**Hand-over note: workshop press for small garages**

I visited a tool wholesaler who supplies small garages and farm workshops. Their customers push bearings, bushes and pins in and out and straighten shafts, today with a hammer and a vice. He wants a hand-pumped hydraulic shop press and would take 3,000 a year. Our works cost should stay under 90 euros.

**What it has to do**
- Press with 6 t (58.8 kN), with at least 100 mm of travel.
- Take work from flat parts up to hubs 250 mm tall, and up to 300 mm wide. Shafts up to 35 mm thick must drop through as they are driven out.
- Hold the load when the user lets go of the handle, and draw back from the work by itself once released.
- Ask no more than 300 N of the hand at full load, and no more than 80 pumps for the full travel.

**Safety**
- However long someone pumps, the force must stay under 130% of the rating.
- Frame and work supports must take 150% of the rating without a permanent bend.

**Where it stands**
- The free space is 550 mm wide, 450 mm deep and 1,050 mm high, not counting the handle.
- Users will bolt it down if needed. They have M8 anchors.
- The workshops are unheated and damp, without compressed air and often without a free socket.

**Transport**
- It should weigh no more than 30 kg, as one man often has to unload it.
- It travels lying in a van, filled with oil, and must not leak there.

---

**What six tonnes means for each part**

The rating is 58.8 kN. The frame and the work supports must stay elastic at 150% of it, 88 kN. In S355, with a yield of 355 MPa, that allows about 237 MPa at the rating. The 30 kg limit pulls the other way, so I size the main sections by their stress.

**A closed frame, not a C**

A C-frame is open on three sides. To centre work 300 mm wide it needs a throat of 150 mm, which puts 58.8 kN × 150 mm = 8.8 kN·m into its back over the full working height. With an upright on each side, the largest moment is about half that, and it sits in the short top beam and the bed. I choose two uprights 334 mm apart.

**A jack that pushes itself down**

A jack fixed upside down under the top beam would draw air, because its suction hole is in the tank's floor. A cylinder with a separate pump needs a second housing, a hose and fittings, which works against the cost target.

So a bottle jack stands upright on a plate hung from two springs. Its ram bears on the top beam. Pumping drives the jack's body, the plate and a 24 mm rod downwards. The rod runs through 25 mm holes in a guide beam. At full travel the plate is still 5 mm above that beam.

The rod's play lets the jack lean until its saddle is about 5.8 mm off centre. The seat under the top beam therefore has a funnel 37 mm wide, which catches the chamfered saddle up to 6 mm out.

**Top beam and uprights**

The top beam is a 60 × 60 × 6 square tube. With the load taken as spread evenly over 65 mm of the thrust plate, the moment is 29.4 kN × (167 − 16) mm = 4.4 kN·m. Over 20.4 cm³ that gives 218 MPa. A 4 mm wall would give 290 MPa, or 435 at 150%, and would yield.

The 20 mm thrust plate carries the saddle's push across to the tube's two side walls, 54 mm apart. At 150% each wall takes 44.1 kN, 22 mm from the middle of its half of the saddle's 25 mm face. On a strip only as wide as the 50 mm seat, that gives 44.1 kN × 22 mm / 3.33 cm³ = 291 MPa. Some 65 mm of each wall take it up, at 113 MPa. The seat has 8 mm of steel above the saddle, which presses on it with 180 MPa. With an 8 mm plate and 4 mm in the seat, I estimate local yielding at the plate's edge from about 40 kN and in the seat from 54 kN.

Each upright is a 60 × 33 × 4.5 channel, open outwards. Its flat web takes the beam welds, and its open side takes the nuts for the foot. Beside a pin hole 29.4 kN acts on 382 mm², or 77 MPa. The pin pulls 8.6 mm outside the centroid there, which adds 147 MPa at the flange edges: 224 MPa in all.

**A bed that moves in steps shorter than the stroke**

The bed rests on two 15 mm pins in one of four pairs of holes, 75 mm apart. The travel is 111 mm, so no work height falls between two positions. The rod starts 254, 179, 104 or 29 mm above the work plates.

Between the rod and the cross member at the floor there are 506 mm. So on the lowest pins a hub of 250 mm fits above the plates' top, and a shaft as long drops clear of it below. This is what the uprights' 1,040 mm are for: at 930 there would be 396 mm, and the shaft would strand after 146 at best.

Each pin carries 14.7 kN a side, with 6.25 mm between the middles of the upright's flange and the bed's web. That bends it to 277 MPa, or 416 at 150%. S355 would yield, so the pins are heat-treated 42CrMo4.

The bed is two 80 × 45 × 6 channels, back to back round the uprights. With the work on the rim of the plates' opening, bending gives 14.7 kN × 152 mm / 22.5 cm³ = 100 MPa. The load comes down the webs, 16 mm from the shear centres, so the channels also twist, which roughly doubles the stress. I estimate 229 MPa. With a 4 mm wall, bending alone is 139 MPa; doubled and taken at 150%, that is about 417.

Two notched 20 mm plates lie across the bed. Together they leave a square opening of 43.8 mm for the shaft. Loaded midway between the webs they see about 125 MPa at the rating and 187 at 150%. At 12 mm it would be 346 and 519, so I accept the 1.9 kg more. These sums spread the load over the plates' full width, but work on the opening's rim bears harder on the inner edge. There the stress may rise 1.8 times before it reaches 345 MPa, the yield of S355 over 16 mm thick.

**Bore, plunger and lever**

A 35 mm bore needs 58.8 kN / 962 mm² = 61 MPa. The pump stroke is 20.3 mm, and the hand pushes 500 mm from the lever's fulcrum, with the plunger at 24 mm.

| Plunger | Hand force | Pumps for 111 mm |
|---|---|---|
| 8 mm | 147 N | 105 |
| 10 mm | 230 N | 67 |
| 12 mm | 332 N | 47 |

Of these three, only 10 mm meets both limits. The lever swings on a link, so the plunger can travel straight.

**Holding, letting go and overload**

The inlet and outlet valves are 4 mm balls on 3 mm seats. The outlet ball traps the oil when the hand stops. A release screw frees a third ball and joins the cylinder to the tank. A 2.5 mm relief ball on a 1.5 mm seat is held by 128 N and opens at 72 MPa, 117% of the rating. Its setting screw is locked and capped.

The return springs pull 176 N together at rest. They lift 65 N of jack, plate, rod and handle, against an estimated 50 to 90 N of seal drag.

**A tank that can lie down**

The tank has no vent. It holds 120 ml of oil for 107 ml swept, under 60 ml of air. At full travel the ram has left 68 ml of extra room, so the air falls to 60 / 128 = 0.47 bar absolute. The inlet ball opens at about 0.14 bar, so the pump still fills.

**Making 3,000 a year**

- Frame and bed: bought sections, sawn, then drilled in jigs or milled; the frame is MIG welded. The channels are not catalogue sizes and must be rolled to order. The top beam gets a vent hole, as its ends are welded shut.
- Flat pieces: laser cut, with rounded notch roots.
- Jack base: ductile iron, sand cast with 2° of draft, then machined. Its passages are straight, so that a drill reaches them.
- Cylinder, ram, plunger and screws: turned; the cylinder is then honed, and ram and plunger are ground.
- Frame: powder coated against the damp.

Balls, seals, copper washers, bolts, weld nuts, dowels, clevis pins and clips are bought.

**Assembly**

1. Weld the frame, and weld the rod and spring eyes to the jack plate. Coat them.
2. Fit valves, pump body and plunger to the base, then cylinder, ram, shell and top nut. The extension screw follows the nut, because its saddle is as wide as the nut's bore.
3. Add the link and the lever socket.
4. Bolt on the feet, push in the pins and close the bed round the uprights.
5. Lower the rod through the guide beam, stand the jack on its plate, hook on the springs and drive two screws from below.
6. Lay on the work plates and slide in the handle.

**Check against the brief**

- Force 58.8 kN: met by calculation, at 61 MPa.
- Travel 100 mm: met, 111.
- Work 250 mm tall and 300 wide: met, 254 over the plates and 334 between the uprights.
- Shafts of 35 mm: met, 43.8. The cross member at the floor lies 252 to 477 mm below the top of the plates, so a 250 mm shaft drops clear even of the tallest hub. Longer shafts need a high bed.
- Holding the load: to be tested on the ball seats.
- Drawing back by itself: to be tested, as the seal drag is an estimate.
- Hand force 300 N: met by calculation, 230, and 270 when the relief opens. The friction of the pump's seal comes on top.
- 80 pumps: met, 67.
- Overload under 130%: met as set, 117%. With the cap off and the screw wound right in, it would reach 88 MPa, or 144%.
- 150% without a set: not shown yet. By my sums the work plates reach 187 MPa, the thrust plate 291 and the top beam 326. The uprights' 335 and the bed's estimated 343 leave little margin to 355. The bed's twist and the stress peaks at the uprights' pin holes must be worked out before release, and both pieces need a load test. That test must also cover the work plates' inner edges and the tube's corners beside the thrust plate, which my sums don't resolve.
- Space: met, 480 × 400 × 1,040 mm.
- Weight 30 kg: **missed, 36 kg.** The bed's 6 mm wall costs 2 kg over a 4 mm one, and I keep it for strength. The thick work plates and thrust plate and the long uprights cost another 3.5. Bed and work plates, 11.5 kg, must travel as a second package, which leaves 24 in the first; whether that suits his one man is a question for the wholesaler.
- Damp workshops without air or a socket: it works by hand, and the frame is powder coated. They are unheated too, so pumping and drawing back must be tested with cold oil. The support pins are bare steel, so they need a film of oil.
- No leak lying down: to be tested.
- M8 anchors: met, four 9 mm holes. They are needed: standing loose, the press would tip before the hand reaches its 230 N.
- Cost under 90 euros: not shown, as it is not costed. Tube and angle from stock, the cast base and the self-contained jack serve it; the channels rolled to order count against it. Parts and labour must be costed at 3,000 a year.

One more weak spot needs a test. The return springs depend on their small hooks, which see about 1,140 MPa at full travel, so hook size and initial tension must be checked on the first article.

The open sums, the costing, the load test, the tests of holding, cold pumping, return, leaks and springs, and the wholesaler's answer on the second package hold up the release.

design.py (build123d, millimetres) builds the pieces and their assembly, and ends with product, the parts list, where each made piece names the folder of its shop programs. Its other words: bodies: what moves as one, the first standing still; joins: how the copies of a body hold; joints: a tree, each at 0 in the pose drawn; after: joints that move first; holds_by: the pair that keeps a setting, or hand, or load; stops: copies that meet at the end of a range; loops: pins that close a linkage; springs: their two ends; order: each copy with the way it comes from, and how far; show: about six seconds of the product at work; stands: false if it is held, hung or bolted down; mounted: what a wall, door or bench holds; comes_out: pulls right out; carries: the load of its use; yearly: how many are made in a year; spec: the ratings, loads, sizes and flows of such a product; aside: pushed off its place meanwhile. Part 1 of 2:

FILE: design.py
"""Six-ton H-frame shop press with its bottle jack."""
from math import cos, pi, radians, sin, sqrt, tan

from build123d import *


EDGE = 0.5                                          # broken edges

# Frame
HEIGHT, WIDTH, DEPTH = 1040, 400, 60
FLANGE, WALL, SPREADER_WALL = 33, 4.5, 2.5          # channels of the uprights and the spreader
SPAN = WIDTH - 2 * FLANGE
PIN_X = (SPAN + FLANGE) / 2
PIN_HOLE, PIN_PITCH, PIN_ROWS = 16, 75, 4
PIN_LEVELS = [180 + row * PIN_PITCH for row in range(PIN_ROWS)]  # the lowest leaves 250 both over and under the work plates' top
BEAM, BEAM_WALL, GUIDE_WALL = 60, 6, 2.5            # square tubes
VENT = 4                                            # lets the air out while the top beam is welded shut
BEAM_Z, GUIDE_Z, SPREADER_TOP = HEIGHT - BEAM / 2, 605, 35
PAD_L, PAD_T = 112, 20
SEAT_D, SEAT_H, RECESS_D, RECESS_H = 50, 14, 29, 6  # saddle seat
FUNNEL_D, FUNNEL_H = 37, 4.5                        # leads the saddle back in from as far as the rod lets the jack lean
SEAT_Z = HEIGHT - BEAM - PAD_T - SEAT_H
FOOT_L, FOOT_LEG, FOOT_T = 400, 40, 3
FLOOR_HOLE, FLOOR_HOLE_X, FLOOR_HOLE_Y = 9, 28, 186
BOLT_HOLE, BOLT_Z, BOLT_PITCH = 11, 20, 28          # ISO 273 medium clearance for M10
WASHER_T = 2
TAB_H, TAB_T, TAB_HOLE = 30, 5, 12.5                # foot plate between the upright's flanges; its holes take the pilots of DIN 929 nuts
TAB_GAP = 1                                         # it is pushed against one flange, and the weld bridges this gap to the other

# Bed
PIN_D, PIN_L, PIN_CHAMFER = 15, 220, 1
PIN_Z = PIN_LEVELS[-1] - (PIN_HOLE - PIN_D) / 2
BED_L, BED_H, BED_FLANGE, BED_WALL = 430, 80, 45, 6
BED_Z = PIN_Z + PIN_D / 2 + BED_H / 2
TIE_X, SLOT_L = 156, 32
SPACER_D, SPACER_WALL, SPACER_L = 20, 4, DEPTH + 2  # wide enough to bear beside the slot
ARBOR, ARBOR_T, NOTCH, NOTCH_R = 180, 20, 31, 3

# Jack plate, rod and return springs
STROKE, TRAVEL = 110, 111                           # as rated, and to the hard stop, where the relief valve opens
JACK_H, JACK_TURN = 193, -9                         # the jack is turned so that the handle points a little to the left
JACK_Z = SEAT_Z + RECESS_H - JACK_H
PLATE_L, PLATE_W, PLATE_T = 190, 80, 8
ROD_D, ROD_L, ROD_HOLE, ROD_CHAMFER = 24, 210, 25, 1
ROD_PEG, PEG_HOLE = (11.9, 5), 12                   # plug welded from above, so that no bead meets the guide beam
EYE_X, EYE_WIRE, EYE_R, EYE_LEG = 83, 4.5, 7, 16
SPRING_D, SPRING_WIRE, SPRING_COILS = 20, 2.5, 48
HOOK_D, SPRING_TENSION = 8, 25                      # inside of the reduced hooks (1140 MPa), and newtons wound in
SPRING_FREE = (SPRING_COILS + 2) * SPRING_WIRE + 2 * HOOK_D  # each pulls 88 N at rest; the pair lifts 65 of weight and 50 to 90 of seal drag
EYE_REACH = EYE_LEG + EYE_R - (EYE_WIRE + SPRING_WIRE) / 2
HOOK_LOW, HOOK_HIGH = JACK_Z + EYE_REACH, HEIGHT - BEAM - EYE_REACH
SPRING_L = HOOK_HIGH - HOOK_LOW

# Jack base. From here on, heights count from the base's underside.
DRAFT, CAST_R = 2, 2
SOLE, SOLE_H, SOLE_R = [(-38, -55), (48, -55), (48, 5), (30, 50), (-38, 50)], 9, 10
BASE_H, COLLAR_D = 35, 72
PUMP_X, PUMP_BOSS_D = 45, 30
BLOCK_X, BLOCK_Y = 60, 33                           # holds the outlet valve and the link
RELIEF_BOSS_X, RELIEF_BOSS_W, RELIEF_BOSS_H = -48, 22, 30
RELEASE_BOSS_W = 21
FLAT_STOCK, FLAT_H, FLAT_RUN, FLAT_R = 2, 19, 28, 6  # milled flats for the plugs' copper washers
RIB_T, RIB_ANGLES, RIB_SLOPE, RIB_REACH = 7, (-123, -57), 35, 55
SLOT_Y, SLOT_FLOOR, SLOT_R = 11, 18, 3              # the link's slot
FIX_HOLES, FIX_DEPTH = [(-20, 20), (20, -20)], 10   # two M6 screws from below, with thread locker
FIX_CLEAR, FIX_SINK, FIX_DRILLED = 6.6, 13.6, 13    # ISO 10642 head

# Cylinder and ram
BORE, CYL_D, CYL_TOP = 35, 44, 165
FLOOR, COPPER_T, TANK_FLOOR = 18, 1, 31
GLAND_D, GLAND_H = 38, 1.2                          # O-ring 35 x 1.5 under the cylinder
CYL_Z = FLOOR + GLAND_H
CYL_AF, CYL_FLAT_Z, CYL_FLAT_H = 41, 136, 12        # spanner flats: 100 Nm, with thread locker
CYL_THREAD, NUT_THREAD, FINE = 42, 38, 1.5          # M42 x 1.5 and M38 x 1.5
UNDERCUT, CYL_THREAD_L = 3, 17                      # the thread's length includes the undercut
CORE, UNDER_MALE, UNDER_FEMALE = 1.6, 2, 0.5        # thread core and undercuts, on the diameter
LEAD_IN = 2.5                                       # eases the piston seal into the bore
STOP_Z = 152                                        # the top nut's underside
BREATHER_D = 2                                      # joins the room above the piston to the air in the tank
RAM_D, RAM_TOP, RAM_PLAY = 28, 186, 0.08
PISTON_H = STOP_Z - TRAVEL - FLOOR
PISTON_GROOVE = (27, 3, 8)                          # diameter, start, width: U-cup 27 x 35 x 6 and back-up ring
CUP_H, CUP_RING_T, BEAD_D = 6, 1.5, 30              # the cup snaps over the bead at the ram's end
DISH_D, DISH_H = 25, 1
SCREW_D, SCREW_PITCH, SCREW_L = 18, 2.5, 50         # extension screw, M18; it stays screwed home in the press
SCREW_NECK, RAM_TAPPED, RAM_DRILLED = (14.5, 5), SCREW_L + 4, SCREW_L + 12
SADDLE_H, SADDLE_CHAMFER = JACK_H - RAM_TOP, 1.5

# Shell and top nut
SHELL_D, SHELL_T, SHELL_R, SHELL_TOP = 60, 1.5, 6, 171
GASKET_T, GASKET_SET = 2, 1.6                       # free, and squeezed by the top nut half a turn past snug, with thread locker
SHELL_Z, SHELL_SEAT_D = TANK_FLOOR + GASKET_SET, 60.6
SPIGOT_D, SHELL_MOUTH = 42, 42.5
FILL_D, FILL_Z = 8, 151                             # with the ram home, 120 ml of ISO VG 22 oil stand to this hole, under 60 of air
NUT_SHOULDER = CYL_TOP + 2                          # stays clear of the cylinder, so that the nut bears on the shell alone
NUT_D, NUT_FLANGE_TOP, NUT_AF, NUT_TOP = 52, 177, 36, 183
NUT_GROOVE = (31.4, 172, 2.8)                       # O-ring 28 x 2

# Pump and lever
PUMP_BORE, PUMP_THREAD, PUMP_NOSE, PUMP_AF = 10, 16, 14, 17  # M16 x 1.5
PUMP_FLOOR, PUMP_HEX_Z, PUMP_TOP, PUMP_NOSE_L = 19, 36, 68, 3
PUMP_Z, PUMP_TAP_Z = PUMP_FLOOR + COPPER_T, PUMP_FLOOR + 2.5
PUMP_MOUTH = 11.2                                   # the plunger and its seal go in from above
PLUNGER_Z, PLUNGER_PLAY = 21, 0.04
PLUNGER_GROOVE = (6.7, 3, 4)                        # O-ring 6.5 x 2 and back-up ring
LUG_T, LUG_R, LUG_NOSE, LUG_CHIN, LUG_FLAT = 4, 8, -49, (-36, 2), 8  # the lugs' flats land on the pump body and end the downstroke
PIVOT_Z, PIVOT_HOLE, PIVOT_D, PIVOT_L = PUMP_TOP + LUG_R, 8.2, 8, 24
HEAD_D, HEAD_Z, HEAD_TOP = 12, PUMP_TOP + 1, PIVOT_Z + 8
ARM, SWING, DROOP = 24, 50, 4                       # short lever arm, the handle's swing, its slope at rest
LINK_L, LINK_W, LINK_T = 60, 15, 12                 # solid, to take a side push on the handle in torsion
LINK_Y = ARM * cos(radians(SWING / 2))
LINK_TOP = PIVOT_Z + ARM * sin(radians(SWING / 2))
LINK_Z = LINK_TOP - LINK_L
HORN_L, HORN_H = 17, 24                             # the socket lands on the link's horn and ends the upstroke
DOWEL_HOLE, DOWEL_L, DOWEL_DEPTH = 7.97, 26, 29     # the link's lower pin is pressed into the base
LIFT = 2 * (LINK_TOP - PIVOT_Z)                     # the plunger's stroke: 1.6 ml, or 1.66 of the rod's travel
FORK = LINK_T + 0.6
STACK = FORK + 2 * LUG_T
SOCKET_D, SOCKET_WALL, SOCKET_L, SOCKET_REAR, SOCKET_RISE, HEEL = 26, 2.5, 90, 36, 31, 6
LUG_PIVOT = Vector(ARM, 0).rotate(Axis.Z, SWING / 2 - DROOP)
HANDLE_D, HANDLE_WALL, HANDLE_L = 20, 3, 600
KEY_W, KEY_L = 4, 8                                 # notches that turn the release screw

# Valves: each has its seat at the origin of its plane, and z points out of the base. Seats are reamed, then coined with a spare ball
OIL_Z, TANK_R, DRAIN_D, PORT_D = 9, 25, 3, 4
BALL, SEAT, CHAMBER, VALVE_THREAD = 4, 3, 7, 8      # M8 x 1
BALL_Z = sqrt(BALL**2 - SEAT**2) / 2
VALVE_DEPTH, PLUG_Z, TAP_DEPTH, BALL_LIFT = 23, 14, 10.5, 2.5
PLUG_AF, PLUG_HEAD, PLUG_NECK, PLUG_PIN = 12, 4, (6.6, 2), 2.4  # the pin guides the spring and stops the ball
PLUG_TIP, PLUG_SEAT = BALL_Z + BALL / 2 + BALL_LIFT, VALVE_DEPTH + COPPER_T
CHECK_D, CHECK_WIRE, CHECK_COILS, CHECK_PRELOAD = 3.2, 0.25, 16, 1  # opens at 0.14 bar; the shut tank never falls under 0.45 absolute
CHECK_Z = BALL_Z + sqrt(BALL**2 - (CHECK_D - 2 * CHECK_WIRE) ** 2) / 2
GALLERY_Y, GALLERY_D, GALLERY_TAP = 14, 5, 8.5      # so far behind the outlet's seat that the plug's pin bars the ball from it
RELEASE_TILT, RELEASE_Z, RELEASE_SEAT, RELEASE_DEPTH, RELEASE_THREAD = 15, 6, 18, 32, 10  # M10 x 1
RELEASE_L, RELEASE_TIP, RELEASE_LAND, RELEASE_HEAD = 40, (4, 7), (6.9, 10), (12, 8)  # diameter, length
RELEASE_NECK, RELEASE_TAP = (8.6, 2), 13.5
RELEASE_GROOVE = (4.6, 8.5, 2.2)                    # O-ring 4.5 x 1.5
CROSS_D, CROSS_HOLE, CROSS_L, CROSS_Z = 3, 2.97, 20, 36
RELIEF_BALL, RELIEF_SEAT, RELIEF_BORE, RELIEF_THREAD, RELIEF_DEPTH = 2.5, 1.5, 9, 10, 41  # M10 x 1
RELIEF_BALL_Z = sqrt(RELIEF_BALL**2 - RELIEF_SEAT**2) / 2
RELIEF_D, RELIEF_WIRE, RELIEF_COILS, RELIEF_L, RELIEF_FREE = 8.4, 1.5, 8, 20, 26.5  # 128 N: opens at 72 MPa, 117% of the rating
RELIEF_LIFT, SETTER_REACH = 2.5, 1.5                # the thread ends 1.5 past the set screw: wound right in, the valve still lifts 1 at 88 MPa
FOLLOWER_NOSE, FOLLOWER_DISC, FOLLOWER_STEM, DIMPLE = (4, 2), (8, 2), (5, RELIEF_L - RELIEF_LIFT), 1
FOLLOWER_Z = RELIEF_BALL_Z + RELIEF_BALL / sqrt(2) - DIMPLE
RELIEF_SPRING_Z = FOLLOWER_Z + FOLLOWER_NOSE[1] + FOLLOWER_DISC[1]
SETTER_Z, SETTER_L, SETTER_SLOT = RELIEF_SPRING_Z + RELIEF_L, 6, (2, 2)  # set on a load rig, fixed with thread locker, and capped
FLAT_X, FLAT_Y, FLAT_LEFT = BLOCK_X - FLAT_STOCK, BLOCK_Y - FLAT_STOCK, RELIEF_BOSS_X + FLAT_STOCK
INLET = Plane((FLAT_X - VALVE_DEPTH, 0, OIL_Z), z_dir=(1, 0, 0))
OUTLET = Plane((PUMP_X, FLAT_Y - VALVE_DEPTH, OIL_Z), z_dir=(0, 1, 0))
GALLERY = Plane((FLAT_X, GALLERY_Y, OIL_Z), z_dir=(1, 0, 0))
RELIEF = Plane((FLAT_LEFT + RELIEF_DEPTH, 0, OIL_Z), z_dir=(-1, 0, 0))
RELEASE = Plane((0, 0, RELEASE_Z), (1, 0, 0), (0, -cos(radians(RELEASE_TILT)), sin(radians(RELEASE_TILT)))).offset(RELEASE_SEAT)

POINT = tan(radians(31))                            # height over radius of a 118 degree drill point
UP = (Align.CENTER, Align.CENTER, Align.MIN)
DOWN = (Align.CENTER, Align.CENTER, Align.MAX)


def valve_holes(plane, mouth, bore, thread, seat, through, tapped=TAP_DEPTH):
    """A threaded chamber whose cone ends in the ball's seat, and the passage behind the seat."""
    shoulder, core = (bore - seat) / 2 * POINT, thread - 1
    passage = (plane.offset(shoulder), seat, shoulder + through, 0, 0)
    if core == bore:
        return [(plane.offset(mouth), bore, mouth - shoulder, thread, tapped), passage]
    step = mouth - tapped - 1.5  # a narrower bore, so that the screw's O-ring clears the thread
    return [(plane.offset(mouth), core, mouth - step, thread, tapped), (plane.offset(step), bore, step - shoulder, 0, 0), passage]


# Oil passages of the base as (mouth, drill, depth, thread of pitch 1, tapped depth)
PASSAGES = [
    *valve_holes(INLET, VALVE_DEPTH, CHAMBER, VALVE_THREAD, SEAT, INLET.origin.X - TANK_R),
    *valve_holes(OUTLET, VALVE_DEPTH, CHAMBER, VALVE_THREAD, SEAT, OUTLET.origin.Y),
    *valve_holes(RELEASE, RELEASE_DEPTH, CHAMBER, RELEASE_THREAD, SEAT, RELEASE_SEAT, RELEASE_TAP),
    *valve_holes(RELIEF, RELIEF_DEPTH, RELIEF_BORE, RELIEF_THREAD, RELIEF_SEAT, -RELIEF.origin.X, RELIEF_DEPTH - SETTER_Z + SETTER_REACH),
    (GALLERY, GALLERY_D, FLAT_X, 6, GALLERY_TAP),                                     # delivery
    (Plane((0, GALLERY_Y, FLOOR)), PORT_D, FLOOR - OIL_Z, 0, 0),                      # delivery into the cylinder
    (Plane((0, 0, FLOOR)), PORT_D, FLOOR - RELEASE_Z, 0, 0),                          # cylinder to release and relief
    (Plane((PUMP_X, 0, PUMP_FLOOR)), PORT_D, PUMP_FLOOR - OIL_Z, 0, 0),               # pump port
    (Plane((TANK_R, 0, TANK_FLOOR)), DRAIN_D, TANK_FLOOR - OIL_Z, 0, 0),              # suction
    (Plane((-TANK_R, 0, TANK_FLOOR)), DRAIN_D, TANK_FLOOR - OIL_Z, 0, 0),             # relief drain
    (Plane((0, -TANK_R, TANK_FLOOR)), DRAIN_D, TANK_FLOOR - RELEASE.origin.Z - 2, 0, 0),  # release drain
]


def half_section(*points):
    """Half the section of a round piece, from (diameter, z) points."""
    return Face(Wire.make_polygon([(d / 2, 0, z) for d, z in points]))


def ring(outer, inner, height, z=0):
    return Pos(0, 0, z) * Solid.revolve(half_section((inner, 0), (outer, 0), (outer, height), (inner, height)), 360, Axis.Z)


def drilled(d, depth):
    return Solid.revolve(half_section((0, 0), (d, 0), (d, -depth), (0, -depth - d / 2 * POINT)), 360, Axis.Z)


def rim(part, z):
    """The largest circular edge at that height."""
    return part.edges().filter_by(GeomType.CIRCLE).filter_by_position(Axis.Z, z - 0.01, z + 0.01).sort_by(SortBy.RADIUS)[-1]


def channel(web, flange, wall):
    with BuildSketch() as section:
        Rectangle(web, flange, align=(Align.CENTER, Align.MIN))
        with Locations((0, wall)):
            Rectangle(web - 2 * wall, flange, align=(Align.CENTER, Align.MIN), mode=Mode.SUBTRACT)
    return section.sketch


def square_tube(wall):
    with BuildPart() as tube:
        with BuildSketch(Plane.YZ):
            RectangleRounded(DEPTH, BEAM, wall)
            Rectangle(DEPTH - 2 * wall, BEAM - 2 * wall, mode=Mode.SUBTRACT)
        extrude(amount=SPAN / 2, both=True)
    return tube.part


# ---- Frame


def make_upright():
    with BuildPart() as upright:
        extrude(channel(DEPTH, FLANGE, WALL), HEIGHT)
        with BuildSketch(Plane.YZ):
            with Locations([(PIN_X - SPAN / 2, z) for z in PIN_LEVELS]):
                Circle(PIN_HOLE / 2)
        extrude(amount=DEPTH, both=True, mode=Mode.SUBTRACT)
    return upright.part


def make_top_beam():
    with BuildPart() as beam:
        add(square_tube(BEAM_WALL))
        with Locations(Plane((0, DEPTH / 2, 0), z_dir=(0, 1, 0))):
            Cylinder(VENT / 2, 2 * BEAM_WALL, align=DOWN, mode=Mode.SUBTRACT)
    return beam.part


def make_guide_beam():
    with BuildPart() as beam:
        add(square_tube(GUIDE_WALL))
        Hole(ROD_HOLE / 2)
    return beam.part


def make_spreader():
    with BuildPart() as spreader:
        extrude(Plane.YZ * channel(DEPTH, FLANGE, SPREADER_WALL), SPAN / 2, both=True)
    return spreader.part


def make_thrust_plate():
    with BuildPart() as plate:
        Box(PAD_L, DEPTH, PAD_T, align=UP)
    return plate.part


def make_saddle_seat():
    with BuildPart() as seat:
        Cylinder(SEAT_D / 2, SEAT_H, align=UP)
        chamfer(rim(seat, 0), 1)
        Cylinder(RECESS_D / 2, RECESS_H, align=UP, mode=Mode.SUBTRACT)
        Cone(FUNNEL_D / 2, RECESS_D / 2, FUNNEL_H, align=UP, mode=Mode.SUBTRACT)
    return seat.part


def make_spring_eye():
    with BuildPart() as eye:
        with BuildLine(Plane.YZ):
            Line((-EYE_R, 0), (-EYE_R, EYE_LEG))
            CenterArc((0, EYE_LEG), EYE_R, 180, -180)
            Line((EYE_R, EYE_LEG), (EYE_R, 0))
        with BuildSketch(Plane((0, -EYE_R, 0))):
            Circle(EYE_WIRE / 2)
        sweep()
    return eye.part


def make_foot_plate():
    with BuildPart() as plate:
        with BuildSketch():
            with Locations((0, TAB_GAP / 2)):
                RectangleRounded(TAB_H, DEPTH - 2 * WALL - TAB_GAP, TAB_T / 2)
            with GridLocations(0, BOLT_PITCH, 1, 2):
                Circle(TAB_HOLE / 2, mode=Mode.SUBTRACT)
        extrude(amount=TAB_T)
    return plate.part


def make_foot():
    with BuildPart() as foot:
        with BuildSketch(Plane.XZ):
            Rectangle(FOOT_LEG, FOOT_T, align=Align.MIN)
            Rectangle(FOOT_T, FOOT_LEG, align=Align.MIN)
        extrude(amount=FOOT_L / 2, both=True)
        with Locations(Plane.YZ.shift_origin((0, 0, BOLT_Z))), GridLocations(BOLT_PITCH, 0, 2, 1):
            Hole(BOLT_HOLE / 2)
        with Locations((FLOOR_HOLE_X, -FLOOR_HOLE_Y), (FLOOR_HOLE_X, FLOOR_HOLE_Y)):
            Hole(FLOOR_HOLE / 2)
    return foot.part


# ---- Bed


def make_support_pin():
    with BuildPart() as pin:
        Cylinder(PIN_D / 2, PIN_L)
        chamfer(pin.edges().filter_by(GeomType.CIRCLE), PIN_CHAMFER)
    return pin.part


def make_bed_channel():
    with BuildPart() as bed:
        extrude(Plane.YZ * channel(BED_H, BED_FLANGE, BED_WALL), BED_L / 2, both=True)
        with BuildSketch(), GridLocations(2 * TIE_X, 0, 2, 1):
            SlotOverall(SLOT_L, BOLT_HOLE, rotation=90)
        extrude(amount=BED_WALL, mode=Mode.SUBTRACT)
    return bed.part


def tube(d, wall, length):
    with BuildPart() as piece:
        Cylinder(d / 2, length, align=UP)
        Hole(d / 2 - wall)
    return piece.part


def make_bed_spacer():
    return tube(SPACER_D, SPACER_WALL, SPACER_L)


def make_arbor_plate():
    with BuildPart() as plate:
        with BuildSketch() as outline:
            Rectangle(ARBOR / 2, ARBOR, align=(Align.MIN, Align.CENTER))
            RegularPolygon(NOTCH, 4, mode=Mode.SUBTRACT)
            fillet(outline.vertices().sort_by_distance((NOTCH, 0, 0))[0], NOTCH_R)
            fillet(outline.vertices().group_by(Axis.X)[-1], 2)
        extrude(amount=ARBOR_T)
    return plate.part


# ---- Jack plate and rod

FIX_PLACES = [Vector(at).rotate(Axis.Z, JACK_TURN) for at in FIX_HOLES]


def make_jack_plate():
    with BuildPart() as plate:
        with BuildSketch():
            RectangleRounded(PLATE_L, PLATE_W, 2)
        extrude(amount=PLATE_T)
        Hole(PEG_HOLE / 2)
        with Locations([Plane(at, z_dir=(0, 0, -1)) for at in FIX_PLACES]):
            CounterSinkHole(FIX_CLEAR / 2, FIX_SINK / 2, counter_sink_angle=90)
    return plate.part


def make_press_rod():
    with BuildPart() as rod:
        Cylinder(ROD_D / 2, ROD_L, align=UP)
        chamfer(rim(rod, 0), ROD_CHAMFER)
        with Locations((0, 0, ROD_L)):
            Cylinder(ROD_PEG[0] / 2, ROD_PEG[1], align=UP)
    return rod.part


def make_return_spring():
    with BuildPart() as spring:
        add(tube(SPRING_D, SPRING_WIRE, SPRING_L))
        with Locations((0, 0, 0), (0, 0, SPRING_L)):
            Box(EYE_WIRE, SPRING_D, 2 * (EYE_WIRE + SPRING_WIRE), mode=Mode.SUBTRACT)
    return spring.part

# ---- Jack


def pad(corners, radius, height, stock):
    """A drafted block of the casting, with rounded corners and top edge."""
    with BuildPart() as block:
        with BuildSketch(Plane.XY.offset(-stock)) as plan:
            Polygon(*corners, align=None)
            fillet(plan.vertices(), radius)
        extrude(amount=height + stock, taper=DRAFT)
        fillet(block.edges().group_by(Axis.Z)[-1], CAST_R)
    return block.part


def box_corners(x0, y0, x1, y1):
    return [(x0, y0), (x1, y0), (x1, y1), (x0, y1)]


def base_rib():
    with BuildPart() as rib:
        with BuildSketch(Plane.XY.offset(CAST_R)):
            Polygon(*box_corners(TANK_R, -RIB_T / 2, RIB_REACH + 6, RIB_T / 2), align=None)
        extrude(amount=BASE_H - CAST_R, taper=DRAFT)
        split(bisect_by=Plane((RIB_REACH, 0, SOLE_H), z_dir=(sin(radians(RIB_SLOPE)), 0, cos(radians(RIB_SLOPE)))), keep=Keep.BOTTOM)
        fillet(rib.edges().sort_by(SortBy.LENGTH)[-2:], CAST_R)
    return rib.part

def base_casting(stock=0):
    """The base as cast, with that much stock on its top and its underside."""
    with BuildPart() as base:
        with BuildSketch(Plane.XY.offset(-stock)) as plan:  # collar, pump boss and valve block
            Circle(COLLAR_D / 2)
            with Locations((PUMP_X, 0)):
                Circle(PUMP_BOSS_D / 2)
            Polygon(*box_corners(0, 0, BLOCK_X, BLOCK_Y), align=None)
            fillet([corner for corner in plan.vertices() if abs(corner.Y) > 5], 3)
        extrude(amount=BASE_H + 2 * stock, taper=DRAFT)
        add(pad(box_corners(RELIEF_BOSS_X, -RELIEF_BOSS_W / 2, -TANK_R, RELIEF_BOSS_W / 2), 4, RELIEF_BOSS_H, stock))
        fillet(base.edges(Select.NEW), CAST_R)
        with BuildSketch(RELEASE.offset(RELEASE_DEPTH)) as boss:
            with Locations((0, -1)):
                Trapezoid(RELEASE_BOSS_W, RELEASE_BOSS_W + 1, 90 - DRAFT)
            fillet(boss.vertices().group_by(Axis.Y)[-1], RELEASE_BOSS_W / 2 - 1.5)
        extrude(amount=-RELEASE_SEAT)
        fillet(base.edges(Select.NEW), CAST_R)
        add([Rot(0, 0, angle) * base_rib() for angle in RIB_ANGLES])
        add(pad(SOLE, SOLE_R, SOLE_H, stock))
        fillet([edge for edge in base.edges(Select.NEW) if edge.center().Y < 0 or edge.center().X < 20], 1.5)
    return base.part


def make_jack_base():
    with BuildPart() as base:
        add(base_casting())
        # seats of shell and cylinder, with the thread's undercut
        revolve(half_section((0, FLOOR), (GLAND_D, FLOOR), (GLAND_D, CYL_Z), (CYL_THREAD + UNDER_FEMALE, CYL_Z),
                             (CYL_THREAD + UNDER_FEMALE, CYL_Z + UNDERCUT), (CYL_THREAD, CYL_Z + UNDERCUT), (CYL_THREAD, TANK_FLOOR),
                             (SHELL_SEAT_D, TANK_FLOOR), (SHELL_SEAT_D, BASE_H), (0, BASE_H)), Axis.Z, mode=Mode.SUBTRACT)
        with Locations((PUMP_X, 0, BASE_H)):
            Cylinder((PUMP_THREAD - FINE) / 2, BASE_H - PUMP_FLOOR, align=DOWN, mode=Mode.SUBTRACT)
            Cylinder(PUMP_THREAD / 2, BASE_H - PUMP_TAP_Z, align=DOWN, mode=Mode.SUBTRACT)
        with BuildSketch(Plane.XY.offset(SLOT_FLOOR)), Locations((PUMP_X, SLOT_Y)):
            RectangleRounded(FORK, BLOCK_Y, SLOT_R, align=(Align.CENTER, Align.MIN))
        extrude(amount=BASE_H, mode=Mode.SUBTRACT)
        with Locations(Plane((BLOCK_X, LINK_Y, LINK_Z), z_dir=(1, 0, 0))):
            add(drilled(DOWEL_HOLE, DOWEL_DEPTH), mode=Mode.SUBTRACT)
        with BuildSketch():  # flats for the plugs
            Polygon(*box_corners(FLAT_X, -PUMP_BOSS_D / 2, BLOCK_X, BLOCK_Y), align=None)
            with Locations((BLOCK_X, FLAT_Y)):
                RectangleRounded(2 * FLAT_RUN, 2 * BLOCK_Y, FLAT_R, align=(Align.CENTER, Align.MIN))
            Polygon(*box_corners(RELIEF_BOSS_X, -RELIEF_BOSS_W / 2, FLAT_LEFT, RELIEF_BOSS_W / 2), align=None)
        extrude(amount=FLAT_H, mode=Mode.SUBTRACT)
        for mouth, d, depth, thread, tapped in PASSAGES:
            with Locations(mouth):
                add(drilled(d, depth), mode=Mode.SUBTRACT)
                if thread:
                    Cylinder(thread / 2, tapped, align=DOWN, mode=Mode.SUBTRACT)
        with Locations([Plane(at, z_dir=(0, 0, -1)) for at in FIX_HOLES]):
            add(drilled(5, FIX_DRILLED), mode=Mode.SUBTRACT)
            Cylinder(3, FIX_DEPTH, align=DOWN, mode=Mode.SUBTRACT)
    return base.part


def make_cylinder():
    shoulder, groove = CYL_Z + CYL_THREAD_L, STOP_Z - UNDERCUT
    with BuildPart() as cylinder:
        revolve(half_section((BORE, CYL_Z), (CYL_THREAD - 2, CYL_Z), (CYL_THREAD, CYL_Z + 1), (CYL_THREAD, shoulder), (CYL_D, shoulder),
                             (CYL_D, CYL_TOP), (NUT_THREAD, CYL_TOP), (NUT_THREAD, STOP_Z), (NUT_THREAD + UNDER_FEMALE, STOP_Z),
                             (NUT_THREAD + UNDER_FEMALE, groove), (NUT_THREAD - CORE, groove), (BORE, groove - LEAD_IN)), Axis.Z)
        add(ring(CYL_D, CYL_THREAD - UNDER_MALE, UNDERCUT, shoulder - UNDERCUT), mode=Mode.SUBTRACT)
        with Locations(Plane((0, 0, STOP_Z - UNDERCUT / 2), z_dir=(0, 1, 0))):
            Cylinder(BREATHER_D / 2, CYL_D, align=UP, mode=Mode.SUBTRACT)
        with BuildSketch(Plane.XY.offset(CYL_FLAT_Z)), GridLocations(CYL_AF + CYL_D, 0, 2, 1):
            Rectangle(CYL_D, CYL_D)
        extrude(amount=CYL_FLAT_H, mode=Mode.SUBTRACT)
    return cylinder.part


def make_ram():
    piston, rod, (groove_d, groove_z, groove_w) = BORE - RAM_PLAY, RAM_D - RAM_PLAY, PISTON_GROOVE
    with BuildPart() as ram:
        revolve(half_section((0, FLOOR + DISH_H), (DISH_D, FLOOR + DISH_H), (DISH_D, FLOOR), (BEAD_D - 2, FLOOR), (BEAD_D, FLOOR + 2),
                             (BEAD_D, FLOOR + groove_z), (piston, FLOOR + groove_z), (piston, FLOOR + PISTON_H), (rod, FLOOR + PISTON_H),
                             (rod, RAM_TOP - 2), (rod - 1.5, RAM_TOP), (0, RAM_TOP)), Axis.Z)
        add(ring(BORE, groove_d, groove_w, FLOOR + groove_z), mode=Mode.SUBTRACT)
        with Locations((0, 0, RAM_TOP)):
            add(drilled(SCREW_D - SCREW_PITCH, RAM_DRILLED), mode=Mode.SUBTRACT)
            Cylinder(SCREW_D / 2, RAM_TAPPED, align=DOWN, mode=Mode.SUBTRACT)
        chamfer(ram.faces().sort_by(Axis.Z)[-1].inner_wires()[0].edges(), EDGE)
    return ram.part


def make_extension_screw():
    with BuildPart() as screw:
        Cylinder(RAM_D / 2, SADDLE_H, align=UP)
        chamfer(rim(screw, SADDLE_H), SADDLE_CHAMFER)
        Cylinder(SCREW_D / 2, SCREW_L, align=DOWN)
        chamfer(rim(screw, -SCREW_L), 2)
        add(ring(SCREW_D, *SCREW_NECK, -SCREW_NECK[1]), mode=Mode.SUBTRACT)
    return screw.part


def make_shell():
    with BuildPart() as shell:
        with Locations((0, 0, SHELL_Z)):
            Cylinder(SHELL_D / 2, SHELL_TOP - SHELL_Z, align=UP)
        fillet(rim(shell, SHELL_TOP), SHELL_R)
        offset(amount=-SHELL_T, openings=shell.faces().sort_by(Axis.Z)[0])
        with Locations((0, 0, SHELL_TOP)):
            Hole(SHELL_MOUTH / 2, SHELL_T)
        with Locations(Plane((0, 0, FILL_Z), z_dir=(0, 1, 0))):
            Cylinder(FILL_D / 2, SHELL_D, align=UP, mode=Mode.SUBTRACT)
    return shell.part


def make_top_nut():
    under, (groove_d, groove_z, groove_w) = SHELL_TOP + GASKET_SET, NUT_GROOVE
    with BuildPart() as nut:
        revolve(half_section((RAM_D + 1, STOP_Z), (NUT_THREAD - 2, STOP_Z), (NUT_THREAD, STOP_Z + 1), (NUT_THREAD, NUT_SHOULDER), (SPIGOT_D, NUT_SHOULDER),
                             (SPIGOT_D, under), (NUT_D, under), (NUT_D, NUT_FLANGE_TOP - 1.5), (NUT_D - 3, NUT_FLANGE_TOP),
                             (SPIGOT_D, NUT_FLANGE_TOP), (SPIGOT_D, NUT_TOP - 2), (NUT_AF - 1, NUT_TOP), (RAM_D, NUT_TOP), (RAM_D, STOP_Z + 0.5)), Axis.Z)
        add(ring(NUT_THREAD, NUT_THREAD - UNDER_MALE, UNDERCUT, NUT_SHOULDER - UNDERCUT), mode=Mode.SUBTRACT)
        add(ring(groove_d, RAM_D, groove_w, groove_z), mode=Mode.SUBTRACT)
        with BuildSketch(Plane.XY.offset(NUT_FLANGE_TOP)):
            Circle(NUT_D / 2)
            RegularPolygon(NUT_AF / 2, 6, major_radius=False, mode=Mode.SUBTRACT)
        extrude(amount=NUT_TOP - NUT_FLANGE_TOP, mode=Mode.SUBTRACT)
    return nut.part


def make_pump_body():
    nose = PUMP_Z + PUMP_NOSE_L
    with BuildPart() as body:
        with BuildSketch(Plane.XY.offset(PUMP_HEX_Z)):
            RegularPolygon(PUMP_AF / 2, 6, major_radius=False)
        extrude(amount=PUMP_TOP - PUMP_HEX_Z)
        revolve(half_section((0, PUMP_Z), (PUMP_NOSE, PUMP_Z), (PUMP_NOSE, nose), (PUMP_THREAD, nose + 1), (PUMP_THREAD, PUMP_HEX_Z), (0, PUMP_HEX_Z)), Axis.Z)
        add(ring(PUMP_THREAD, PUMP_NOSE, UNDERCUT, PUMP_HEX_Z - UNDERCUT), mode=Mode.SUBTRACT)
        revolve(half_section((PUMP_AF, PUMP_TOP), (PUMP_AF + 4, PUMP_TOP), (PUMP_AF + 4, PUMP_TOP - 1.2)), Axis.Z, mode=Mode.SUBTRACT)
        with Locations((0, 0, PUMP_TOP)):
            CounterSinkHole(PUMP_BORE / 2, PUMP_MOUTH / 2, counter_sink_angle=60)
    return body.part


def make_plunger():
    shank, (groove_d, groove_z, groove_w) = PUMP_BORE - PLUNGER_PLAY, PLUNGER_GROOVE
    with BuildPart() as plunger:
        revolve(half_section((0, PLUNGER_Z), (shank - 2 * EDGE, PLUNGER_Z), (shank, PLUNGER_Z + EDGE), (shank, HEAD_Z),
                             (HEAD_D, HEAD_Z), (HEAD_D, HEAD_TOP), (0, HEAD_TOP)), Axis.Z)
        add(ring(PUMP_BORE, groove_d, groove_w, PLUNGER_Z + groove_z), mode=Mode.SUBTRACT)
        with Locations(Plane((0, 0, PIVOT_Z), z_dir=(1, 0, 0))):
            Hole(PIVOT_HOLE / 2)
    return plunger.part


def make_socket():
    return tube(SOCKET_D, SOCKET_WALL, SOCKET_L)


def make_socket_lug():
    """One of a pair. Plunger pin at the origin, x along the socket to the rear; the heel stops the handle."""
    top, back = SOCKET_RISE - sqrt(SOCKET_D**2 - FORK**2) / 2, SOCKET_REAR + HEEL
    with BuildPart() as lug:
        with BuildSketch() as outline:
            flat = [Vector(x, -LUG_R).rotate(Axis.Z, -DROOP) for x in (-LUG_FLAT, LUG_FLAT)]
            Polygon((LUG_NOSE, top), (LUG_NOSE, top - LUG_T), LUG_CHIN, *flat, (back, LUG_R),
                    (back, SOCKET_RISE), (SOCKET_REAR, SOCKET_RISE), (SOCKET_REAR, top), align=None)
            fillet(outline.vertices().sort_by(Axis.Y)[:4], LUG_R)
            with Locations((0, 0), LUG_PIVOT):
                Circle(PIVOT_HOLE / 2, mode=Mode.SUBTRACT)
        extrude(amount=LUG_T)
    return lug.part


def make_link():
    """Upper pin at the origin, x to the rear; the horn's face lies where the raised socket's underside does."""
    r, slope, gap = LINK_W / 2, SWING - DROOP, SOCKET_RISE - SOCKET_D / 2 - LUG_PIVOT.Y
    with BuildPart() as link:
        with BuildSketch() as outline:
            tip = Vector(HORN_L, gap).rotate(Axis.Z, -slope)
            crown = (tip.X - (r - tip.Y) / tan(radians(slope)), r)
            Polygon((-r, r), (-r, -LINK_L - r), (r, -LINK_L - r), (r, -HORN_H), tip, crown, align=None)
            fillet(outline.vertices().sort_by(Axis.X)[:-1], r - EDGE)
            fillet(outline.vertices().sort_by(Axis.X)[-1], 2)
            with Locations((0, 0), (0, -LINK_L)):
                Circle(PIVOT_HOLE / 2, mode=Mode.SUBTRACT)
        extrude(amount=LINK_T)
    return link.part


def make_handle():
    with BuildPart() as handle:
        add(tube(HANDLE_D, HANDLE_WALL, HANDLE_L))
        chamfer(handle.edges().group_by(Axis.Z)[-1], EDGE)
        Box(2 * HANDLE_D, KEY_W, KEY_L, align=UP, mode=Mode.SUBTRACT)
    return handle.part


def make_release_screw():
    (tip, tip_l), (land, land_l), (head, head_l), (groove_d, groove_z, groove_w) = RELEASE_TIP, RELEASE_LAND, RELEASE_HEAD, RELEASE_GROOVE
    start, neck = tip_l + land_l, RELEASE_L - head_l
    with BuildPart() as screw:
        revolve(half_section((0, 0), (tip, 0), (tip, tip_l), (land - 0.6, tip_l), (land, tip_l + 0.3), (land, start), (RELEASE_THREAD - 1.2, start),
                             (RELEASE_THREAD, start + 0.6), (RELEASE_THREAD, neck), (head, neck), (head, RELEASE_L), (0, RELEASE_L)), Axis.Z)
        add(ring(land, groove_d, groove_w, groove_z), mode=Mode.SUBTRACT)
        add(ring(RELEASE_THREAD, *RELEASE_NECK, neck - RELEASE_NECK[1]), mode=Mode.SUBTRACT)
        with Locations(Plane((0, 0, CROSS_Z), z_dir=(1, 0, 0))):
            Cylinder(CROSS_HOLE / 2, head, mode=Mode.SUBTRACT)
    return screw.part


def make_valve_plug():
    neck, neck_l = PLUG_NECK
    with BuildPart() as plug:
        with BuildSketch(Plane.XY.offset(PLUG_SEAT)):
            RegularPolygon(PLUG_AF / 2, 6, major_radius=False)
        extrude(amount=PLUG_HEAD)
        revolve(half_section((0, PLUG_TIP), (PLUG_PIN, PLUG_TIP), (PLUG_PIN, PLUG_Z), (VALVE_THREAD - 1.2, PLUG_Z), (VALVE_THREAD, PLUG_Z + 0.6),
                             (VALVE_THREAD, PLUG_SEAT), (0, PLUG_SEAT)), Axis.Z)
        add(ring(VALVE_THREAD, neck, neck_l, VALVE_DEPTH - neck_l), mode=Mode.SUBTRACT)
    return plug.part


def make_relief_screw():
    with BuildPart() as screw:
        Cylinder(RELIEF_THREAD / 2, SETTER_L, align=UP)
        chamfer(rim(screw, 0), 0.6)
        with Locations((0, 0, SETTER_L)):
            Box(2 * RELIEF_THREAD, *SETTER_SLOT, align=DOWN, mode=Mode.SUBTRACT)
    return screw.part


def make_relief_follower():
    with BuildPart() as follower:
        z = 0
        for d, length in (FOLLOWER_NOSE, FOLLOWER_DISC, FOLLOWER_STEM):
            with Locations((0, 0, z)):
                Cylinder(d / 2, length, align=UP)
            z += length
        Cone(DIMPLE, 0, DIMPLE, align=UP, mode=Mode.SUBTRACT)
    return follower.part


def make_relief_spring():
    return tube(RELIEF_D, RELIEF_WIRE, RELIEF_L)


def make_check_spring():
    return tube(CHECK_D, CHECK_WIRE, PLUG_Z - CHECK_Z)


# ---- Bought parts


def hexagon(flats, height):
    with BuildPart() as head:
        with BuildSketch():
            RegularPolygon(flats / 2, 6, major_radius=False)
        extrude(amount=height)
        revolve(half_section((0, 0), (flats, 0), (flats + 3, 1), (flats + 3, height - 1), (flats, height), (0, height)), Axis.Z, mode=Mode.INTERSECT)
    return head.part


def bolt(length):
    return hexagon(16, 6.4) + Cylinder(5, length, align=DOWN)


def socket_screw(d, length, head, height, key):
    screw = Cylinder(head / 2, height, align=UP) + Cylinder(d / 2, length, align=DOWN)
    return screw - Pos(0, 0, height) * extrude(RegularPolygon(key / 2, 6, major_radius=False), -0.7 * key)


def countersunk_screw():
    body = revolve(half_section((0, 0), (13.4, 0), (6, -3.7), (6, -16), (0, -16)), Axis.Z)
    return body - extrude(RegularPolygon(2, 6, major_radius=False), -2.5)


def o_ring(bore, cord):
    return Torus((bore + cord) / 2, cord / 2)


def u_cup():
    """Lips down, and wider than their groove."""
    d = PISTON_GROOVE[0]
    return revolve(half_section((d + 0.3, CUP_H), (d + 0.3, 1.5), (d - 0.9, 0.5), (d + 0.3, 0), (d + 2, 0), (d + 3, 3), (BORE - 3, 3), (BORE - 2, 0),
                                (BORE - 0.3, 0), (BORE + 0.9, 0.5), (BORE - 0.3, 1.5), (BORE - 0.3, CUP_H)), Axis.Z)


def back_up_ring(bore, groove, thickness):
    """A cut ring on the groove's upper flank."""
    d, z, width = groove
    return ring(bore, d, thickness, z + width - thickness) - Box(bore, 0.2, bore, align=(Align.MIN, Align.CENTER, Align.MIN))


def clevis_pin():
    groove = STACK + 0.2
    pin = revolve(half_section((0, 2), (12, 2), (12, 0), (PIVOT_D, 0), (PIVOT_D, -PIVOT_L), (0, -PIVOT_L)), Axis.Z)
    return pin - ring(PIVOT_D, 6, 0.75, -groove - 0.75)


def e_clip():
    return ring(12, 6, 0.7) - Pos(5, 0) * Box(10, 5.2, 2)


def fill_plug():
    """A solid bung whose neck is larger than the hole."""
    inside = -SHELL_T - 0.3
    return revolve(half_section((0, 2.5), (9, 2.5), (13, 1), (13, -0.1), (FILL_D + 0.6, -0.1), (FILL_D + 0.6, inside), (10, inside), (7, -4.5), (0, -4.5)), Axis.Z)


# ---- Places

JACK = Pos(0, 0, JACK_Z) * Rot(0, 0, JACK_TURN)
PUMP = JACK * Pos(PUMP_X, 0, 0)
LEVER = PUMP * Pos(0, 0, PIVOT_Z) * Rot(DROOP, 0, 0)
SOCKET = LEVER * Pos(0, SOCKET_REAR, SOCKET_RISE) * Rot(90, 0, 0)
SIDEWAYS = Plane.YZ.location
PIVOTS = [PUMP * Pos(0, y, z) * SIDEWAYS for y, z in ((0, PIVOT_Z), (LINK_Y, LINK_TOP), (LINK_Y, LINK_Z))]
inlet, outlet, gallery, release, relief = (JACK * plane.location for plane in (INLET, OUTLET, GALLERY, RELEASE, RELIEF))
SPINDLE = release * Pos(0, 0, BALL_Z + BALL / 2)
SETTER = relief * Pos(0, 0, SETTER_Z)
SIDES = [Rot(0, 0, 180), Rot(0, 0, 0)]              # left, right
FOOT_BOLTS = [side * Pos(WIDTH / 2, y, BOLT_Z) * SIDEWAYS for side in SIDES for y in (-BOLT_PITCH / 2, BOLT_PITCH / 2)]
TIES = [Pos(x, 0, BED_Z) * Rot(90, 0, 0) for x in (-TIE_X, TIE_X)]

BED_FACE = SPACER_L / 2 + BED_WALL

if __name__ == "__main__":
    upright, foot, foot_plate, eye, lug = make_upright(), make_foot(), make_foot_plate(), make_spring_eye(), make_socket_lug()

    support_pin, bed, spacer, arbor = make_support_pin(), make_bed_channel(), make_bed_spacer(), make_arbor_plate()
    spring, check_spring = make_return_spring(), make_check_spring()
    foot_bolt, tie_bolt, washer, nut = bolt(20), bolt(90), ring(20, 10.5, WASHER_T), hexagon(16, 8.4) - Cylinder(5, 20)
    weld_nut = hexagon(17, 8) + Cylinder(TAB_HOLE / 2 - 0.05, 1.15, align=DOWN) - Cylinder(5, 20)
    ball, plug, fixing, pin, clip = Sphere(BALL / 2), make_valve_plug(), countersunk_screw(), clevis_pin(), e_clip()
    squeeze = (GASKET_T - GASKET_SET) / 2
    assembly = Compound(children=[
        *[side * Pos(SPAN / 2, 0, 0) * Rot(0, 0, -90) * upright for side in SIDES],  # Upright
        Pos(0, 0, BEAM_Z) * make_top_beam(),  # Top beam-1
        Pos(0, 0, GUIDE_Z) * make_guide_beam(),  # Guide beam-1
        Pos(0, 0, SPREADER_TOP) * Rot(180, 0, 0) * make_spreader(),  # Spreader-1
        Pos(0, 0, HEIGHT - BEAM - PAD_T) * make_thrust_plate(),  # Thrust plate-1
        Pos(0, 0, SEAT_Z) * make_saddle_seat(),  # Saddle seat-1
        *[side * Pos(EYE_X, 0, HEIGHT - BEAM) * Rot(180, 0, 0) * eye for side in SIDES],  # Spring eye
        *[side * Pos(WIDTH / 2, 0, BOLT_Z) * Rot(0, -90, 0) * foot_plate for side in SIDES],  # Foot plate
        *[side * Pos(WIDTH / 2, 0, 0) * foot for side in SIDES],  # Foot
        *[at * Pos(0, 0, FOOT_T) * washer for at in FOOT_BOLTS],  # Washer
        *[at * Pos(0, 0, FOOT_T + WASHER_T) * foot_bolt for at in FOOT_BOLTS],  # Foot bolt
        *[at * Pos(0, 0, -TAB_T) * Rot(180, 0, 90) * weld_nut for at in FOOT_BOLTS],  # Weld nut
        *[side * Pos(PIN_X, 0, PIN_Z) * Rot(90, 0, 0) * support_pin for side in SIDES],  # Support pin
        *[side * Pos(0, SPACER_L / 2, BED_Z) * Rot(-90, 0, 0) * bed for side in SIDES],  # Bed channel
        *[at * Pos(0, 0, -SPACER_L / 2) * spacer for at in TIES],  # Bed spacer
        *[at * Pos(0, 0, z) * washer for z in (BED_FACE, -BED_FACE - WASHER_T) for at in TIES],  # Washer
        *[at * Pos(0, 0, BED_FACE + WASHER_T) * tie_bolt for at in TIES],  # Tie bolt
        *[at * Rot(180, 0, 0) * Pos(0, 0, BED_FACE + WASHER_T) * nut for at in TIES],  # Nut
        *[side * Pos(0, 0, BED_Z + BED_H / 2) * arbor for side in SIDES],  # Arbor plate
        Pos(0, 0, JACK_Z - PLATE_T) * make_jack_plate(),  # Jack plate-1
        Pos(0, 0, JACK_Z - PLATE_T - ROD_L) * make_press_rod(),  # Press rod-1
        *[side * Pos(EYE_X, 0, JACK_Z) * eye for side in SIDES],  # Spring eye
        *[side * Pos(EYE_X, 0, HOOK_LOW) * spring for side in SIDES],  # Return spring
        *[Pos(at) * Pos(0, 0, JACK_Z - PLATE_T + 0.1) * Rot(180, 0, 0) * fixing for at in FIX_PLACES],  # Jack screw
        JACK * make_jack_base(),  # Jack base-1
        JACK * Pos(0, 0, FLOOR + GLAND_H / 2) * o_ring(35, 1.5),  # Cylinder seal-1
        JACK * make_cylinder(),  # Cylinder-1
        JACK * make_ram(),  # Ram-1
        JACK * Pos(0, 0, FLOOR + sum(PISTON_GROOVE[1:]) - CUP_RING_T - CUP_H) * u_cup(),  # Piston seal-1
        JACK * Pos(0, 0, FLOOR) * back_up_ring(BORE, PISTON_GROOVE, CUP_RING_T),  # Piston back-up ring-1
        JACK * Pos(0, 0, RAM_TOP) * make_extension_screw(),  # Extension screw-1
        JACK * ring(SHELL_D, 55, GASKET_T, TANK_FLOOR - squeeze),  # Bottom gasket-1
        JACK * make_shell(),  # Shell-1
        JACK * Pos(0, SHELL_D / 2, FILL_Z) * Rot(-90, 0, 0) * fill_plug(),  # Fill plug-1
        JACK * ring(48, SPIGOT_D, GASKET_T, SHELL_TOP - squeeze),  # Top gasket-1
        JACK * make_top_nut(),  # Top nut-1
        JACK * Pos(0, 0, NUT_GROOVE[1] + NUT_GROOVE[2] / 2) * o_ring(28, 2),  # Ram seal-1
        PUMP * ring(PUMP_NOSE, PUMP_BORE, COPPER_T, PUMP_FLOOR),  # Pump washer-1
        PUMP * make_pump_body(),  # Pump body-1
        PUMP * make_plunger(),  # Plunger-1
        PUMP * Pos(0, 0, PLUNGER_Z + PLUNGER_GROOVE[1] + 1.4) * o_ring(6.5, 2),  # Plunger seal-1
        PUMP * Pos(0, 0, PLUNGER_Z) * back_up_ring(PUMP_BORE, PLUNGER_GROOVE, 1.2),  # Plunger back-up ring-1
        SOCKET * make_socket(),  # Socket-1
        *[LEVER * SIDEWAYS * Pos(0, 0, z) * lug for z in (-STACK / 2, FORK / 2)],  # Socket lug
        PIVOTS[1] * Pos(0, 0, -LINK_T / 2) * make_link(),  # Link-1
        PIVOTS[2] * Cylinder(PIVOT_D / 2, DOWEL_L),  # Link pin-1
        *[at * Pos(0, 0, STACK / 2) * pin for at in PIVOTS[:2]],  # Pivot pin
        *[at * Pos(0, 0, -STACK / 2 - 0.92) * Rot(0, 0, -90) * clip for at in PIVOTS[:2]],  # Clip
        SOCKET * Pos(0, (HANDLE_D - SOCKET_D) / 2 + SOCKET_WALL, 0) * make_handle(),  # Handle-1
        *[at * Pos(0, 0, BALL_Z) * ball for at in (inlet, outlet, release)],  # Valve ball
        *[at * Pos(0, 0, CHECK_Z) * check_spring for at in (inlet, outlet)],  # Check spring
        *[at * ring(11.5, VALVE_THREAD, COPPER_T, VALVE_DEPTH) for at in (inlet, outlet)],  # Valve washer
        *[at * plug for at in (inlet, outlet)],  # Valve plug
        gallery * ring(10, 6.2, COPPER_T),  # Gallery washer-1
        gallery * Pos(0, 0, COPPER_T) * socket_screw(6, 8, 10, 6, 5),  # Gallery plug-1
        SPINDLE * make_release_screw(),  # Release screw-1
        SPINDLE * Pos(0, 0, RELEASE_GROOVE[1] + RELEASE_GROOVE[2] / 2) * o_ring(4.5, 1.5),  # Release seal-1
        SPINDLE * Pos(-CROSS_L / 2, 0, CROSS_Z) * SIDEWAYS * Cylinder(CROSS_D / 2, CROSS_L, align=UP),  # Cross pin-1
        relief * Pos(0, 0, RELIEF_BALL_Z) * Sphere(RELIEF_BALL / 2),  # Relief ball-1
        relief * Pos(0, 0, FOLLOWER_Z) * make_relief_follower(),  # Relief follower-1
        relief * Pos(0, 0, RELIEF_SPRING_Z) * make_relief_spring(),  # Relief spring-1
        SETTER * make_relief_screw(),  # Relief screw-1
        relief * ring(14, RELIEF_THREAD, COPPER_T, RELIEF_DEPTH),  # Relief washer-1
        relief * Pos(0, 0, RELIEF_DEPTH + COPPER_T) * socket_screw(RELIEF_THREAD, 8, 14, 3, 5),  # Relief cap-1
    ])


def point(place, z=0):
    return tuple((place * Pos(0, 0, z)).position)


def way(place, length=1):
    return tuple(place.z_axis.direction * length)


def copies(name, *numbers):
    return [f"{name}-{n}" for n in numbers or [1]]


def made(name, material, finish, *threads):
    return {name: {"folder": name.lower().replace(" ", "_"), "material": material, "finish": finish, **({"threads": list(threads)} if threads else {})}}


def thread(male, d, pitch, place, z0, z1):
    return {"male": male, "d": d, "pitch": pitch, "from": point(place, z0), "to": point(place, z1)}


def put(names, direction=(0, 0, 1), travel=60):
    return {"put": names.split(", "), "from": direction, "travel": travel}


RED, S235, S355, C45, ALLOY, FREE_CUT = "#e0202a paint", "mild steel S235", "structural steel S355", "steel C45", "alloy steel 42CrMo4", "free-cutting steel 11SMnPb30"
NBR, OWN = {"material": "rubber NBR", "finish": "black rubber"}, Location()
URETHANE, COPPER = {"material": "TPU", "finish": "blue plastic"}, {"material": "copper", "finish": "copper"}
ACETAL = {"material": "acetal (POM)", "finish": "white plastic", "flexible": True}
RATING, BAR, RELIEF_BAR = 58800, 612, 717
ABOVE, BELOW, LEFT, RIGHT, FRONT, BACK = (0, 0, 1), (0, 0, -1), (-1, 0, 0), (1, 0, 0), (0, -1, 0), (0, 1, 0)
ACROSS = way(PIVOTS[0])
CARRIAGE = ["Jack plate-1", "Press rod-1", "Spring eye-3", "Spring eye-4"]

product = {
    "name": "Six-ton hydraulic shop press",
    "yearly": 3000,
    "pieces": {
        **made("Upright", S355, RED), **made("Top beam", S355, RED), **made("Guide beam", S235, RED), **made("Spreader", S235, RED),
        **made("Thrust plate", S355, RED), **made("Saddle seat", S355, RED), **made("Spring eye", S235, RED),
        **made("Foot plate", S235, RED), **made("Foot", S235, RED),
        **made("Support pin", ALLOY, "#77736e steel"), **made("Bed channel", S355, RED), **made("Bed spacer", S355, "zinc steel"),
        **made("Arbor plate", S355, RED), **made("Jack plate", S355, RED), **made("Press rod", S355, RED),
        **made("Return spring", "spring steel", "zinc steel"),
        **made("Jack base", "ductile iron", RED, thread(False, CYL_THREAD, FINE, OWN, CYL_Z + UNDERCUT, TANK_FLOOR),
               thread(False, PUMP_THREAD, FINE, Pos(PUMP_X, 0, 0), PUMP_TAP_Z, BASE_H),
               *[thread(False, d, 1, mouth.location, -tapped, 0) for mouth, _, _, d, tapped in PASSAGES if d]),
        **made("Cylinder", ALLOY, "steel", thread(True, CYL_THREAD, FINE, OWN, CYL_Z, CYL_Z + CYL_THREAD_L - UNDERCUT), thread(False, NUT_THREAD, FINE, OWN, STOP_Z, CYL_TOP)),
        **made("Ram", C45, "steel", thread(False, SCREW_D, SCREW_PITCH, OWN, RAM_TOP - RAM_TAPPED, RAM_TOP)),
        **made("Extension screw", C45, "blackened steel", thread(True, SCREW_D, SCREW_PITCH, OWN, -SCREW_L, -SCREW_NECK[1])),
        **made("Shell", S235, RED),
        **made("Top nut", C45, RED, thread(True, NUT_THREAD, FINE, OWN, STOP_Z, NUT_SHOULDER - UNDERCUT)),
        **made("Pump body", ALLOY, RED, thread(True, PUMP_THREAD, FINE, OWN, PUMP_Z + PUMP_NOSE_L, PUMP_HEX_Z - UNDERCUT)),
        **made("Plunger", ALLOY, "steel"),
        **made("Valve plug", ALLOY, "blackened steel", thread(True, VALVE_THREAD, 1, OWN, PLUG_Z, VALVE_DEPTH - PLUG_NECK[1])),
        **made("Socket", S355, RED), **made("Socket lug", S355, RED), **made("Link", S355, RED),
        **made("Handle", S355, RED),
        **made("Release screw", ALLOY, RED, thread(True, RELEASE_THREAD, 1, OWN, RELEASE_TIP[1] + RELEASE_LAND[1], RELEASE_L - RELEASE_HEAD[1] - RELEASE_NECK[1])),
        **made("Relief screw", FREE_CUT, "blackened steel", thread(True, RELIEF_THREAD, 1, OWN, 0, SETTER_L)),
        **made("Relief follower", FREE_CUT, "steel"), **made("Relief spring", "spring steel", "steel"), **made("Check spring", "spring steel", "steel"),
        "Foot bolt": {"bought": "ISO4017 M10x20"}, "Tie bolt": {"bought": "ISO4017 M10x90"},
        "Washer": {"bought": "ISO7089 M10"}, "Nut": {"bought": "ISO4032 M10"}, "Jack screw": {"bought": "ISO10642 M6x16"},
        "Weld nut": {"bought": "DIN 929 weld nut M10, unplated", "material": "cold-heading steel C10C", "finish": RED, "threads": [thread(False, 10, 1.5, OWN, -1.15, 8)]},
        "Valve ball": {"bought": "BALL 4"}, "Relief ball": {"bought": "BALL 2.5"},
        "Cross pin": {"bought": "ISO 8734 hardened dowel pin 3 x 20", "material": "bearing steel 100Cr6", "finish": "steel"},
        "Link pin": {"bought": "ISO 8734 hardened dowel pin 8 x 26", "material": "bearing steel 100Cr6", "finish": "steel"},
        "Clip": {"bought": "DIN6799 6"},
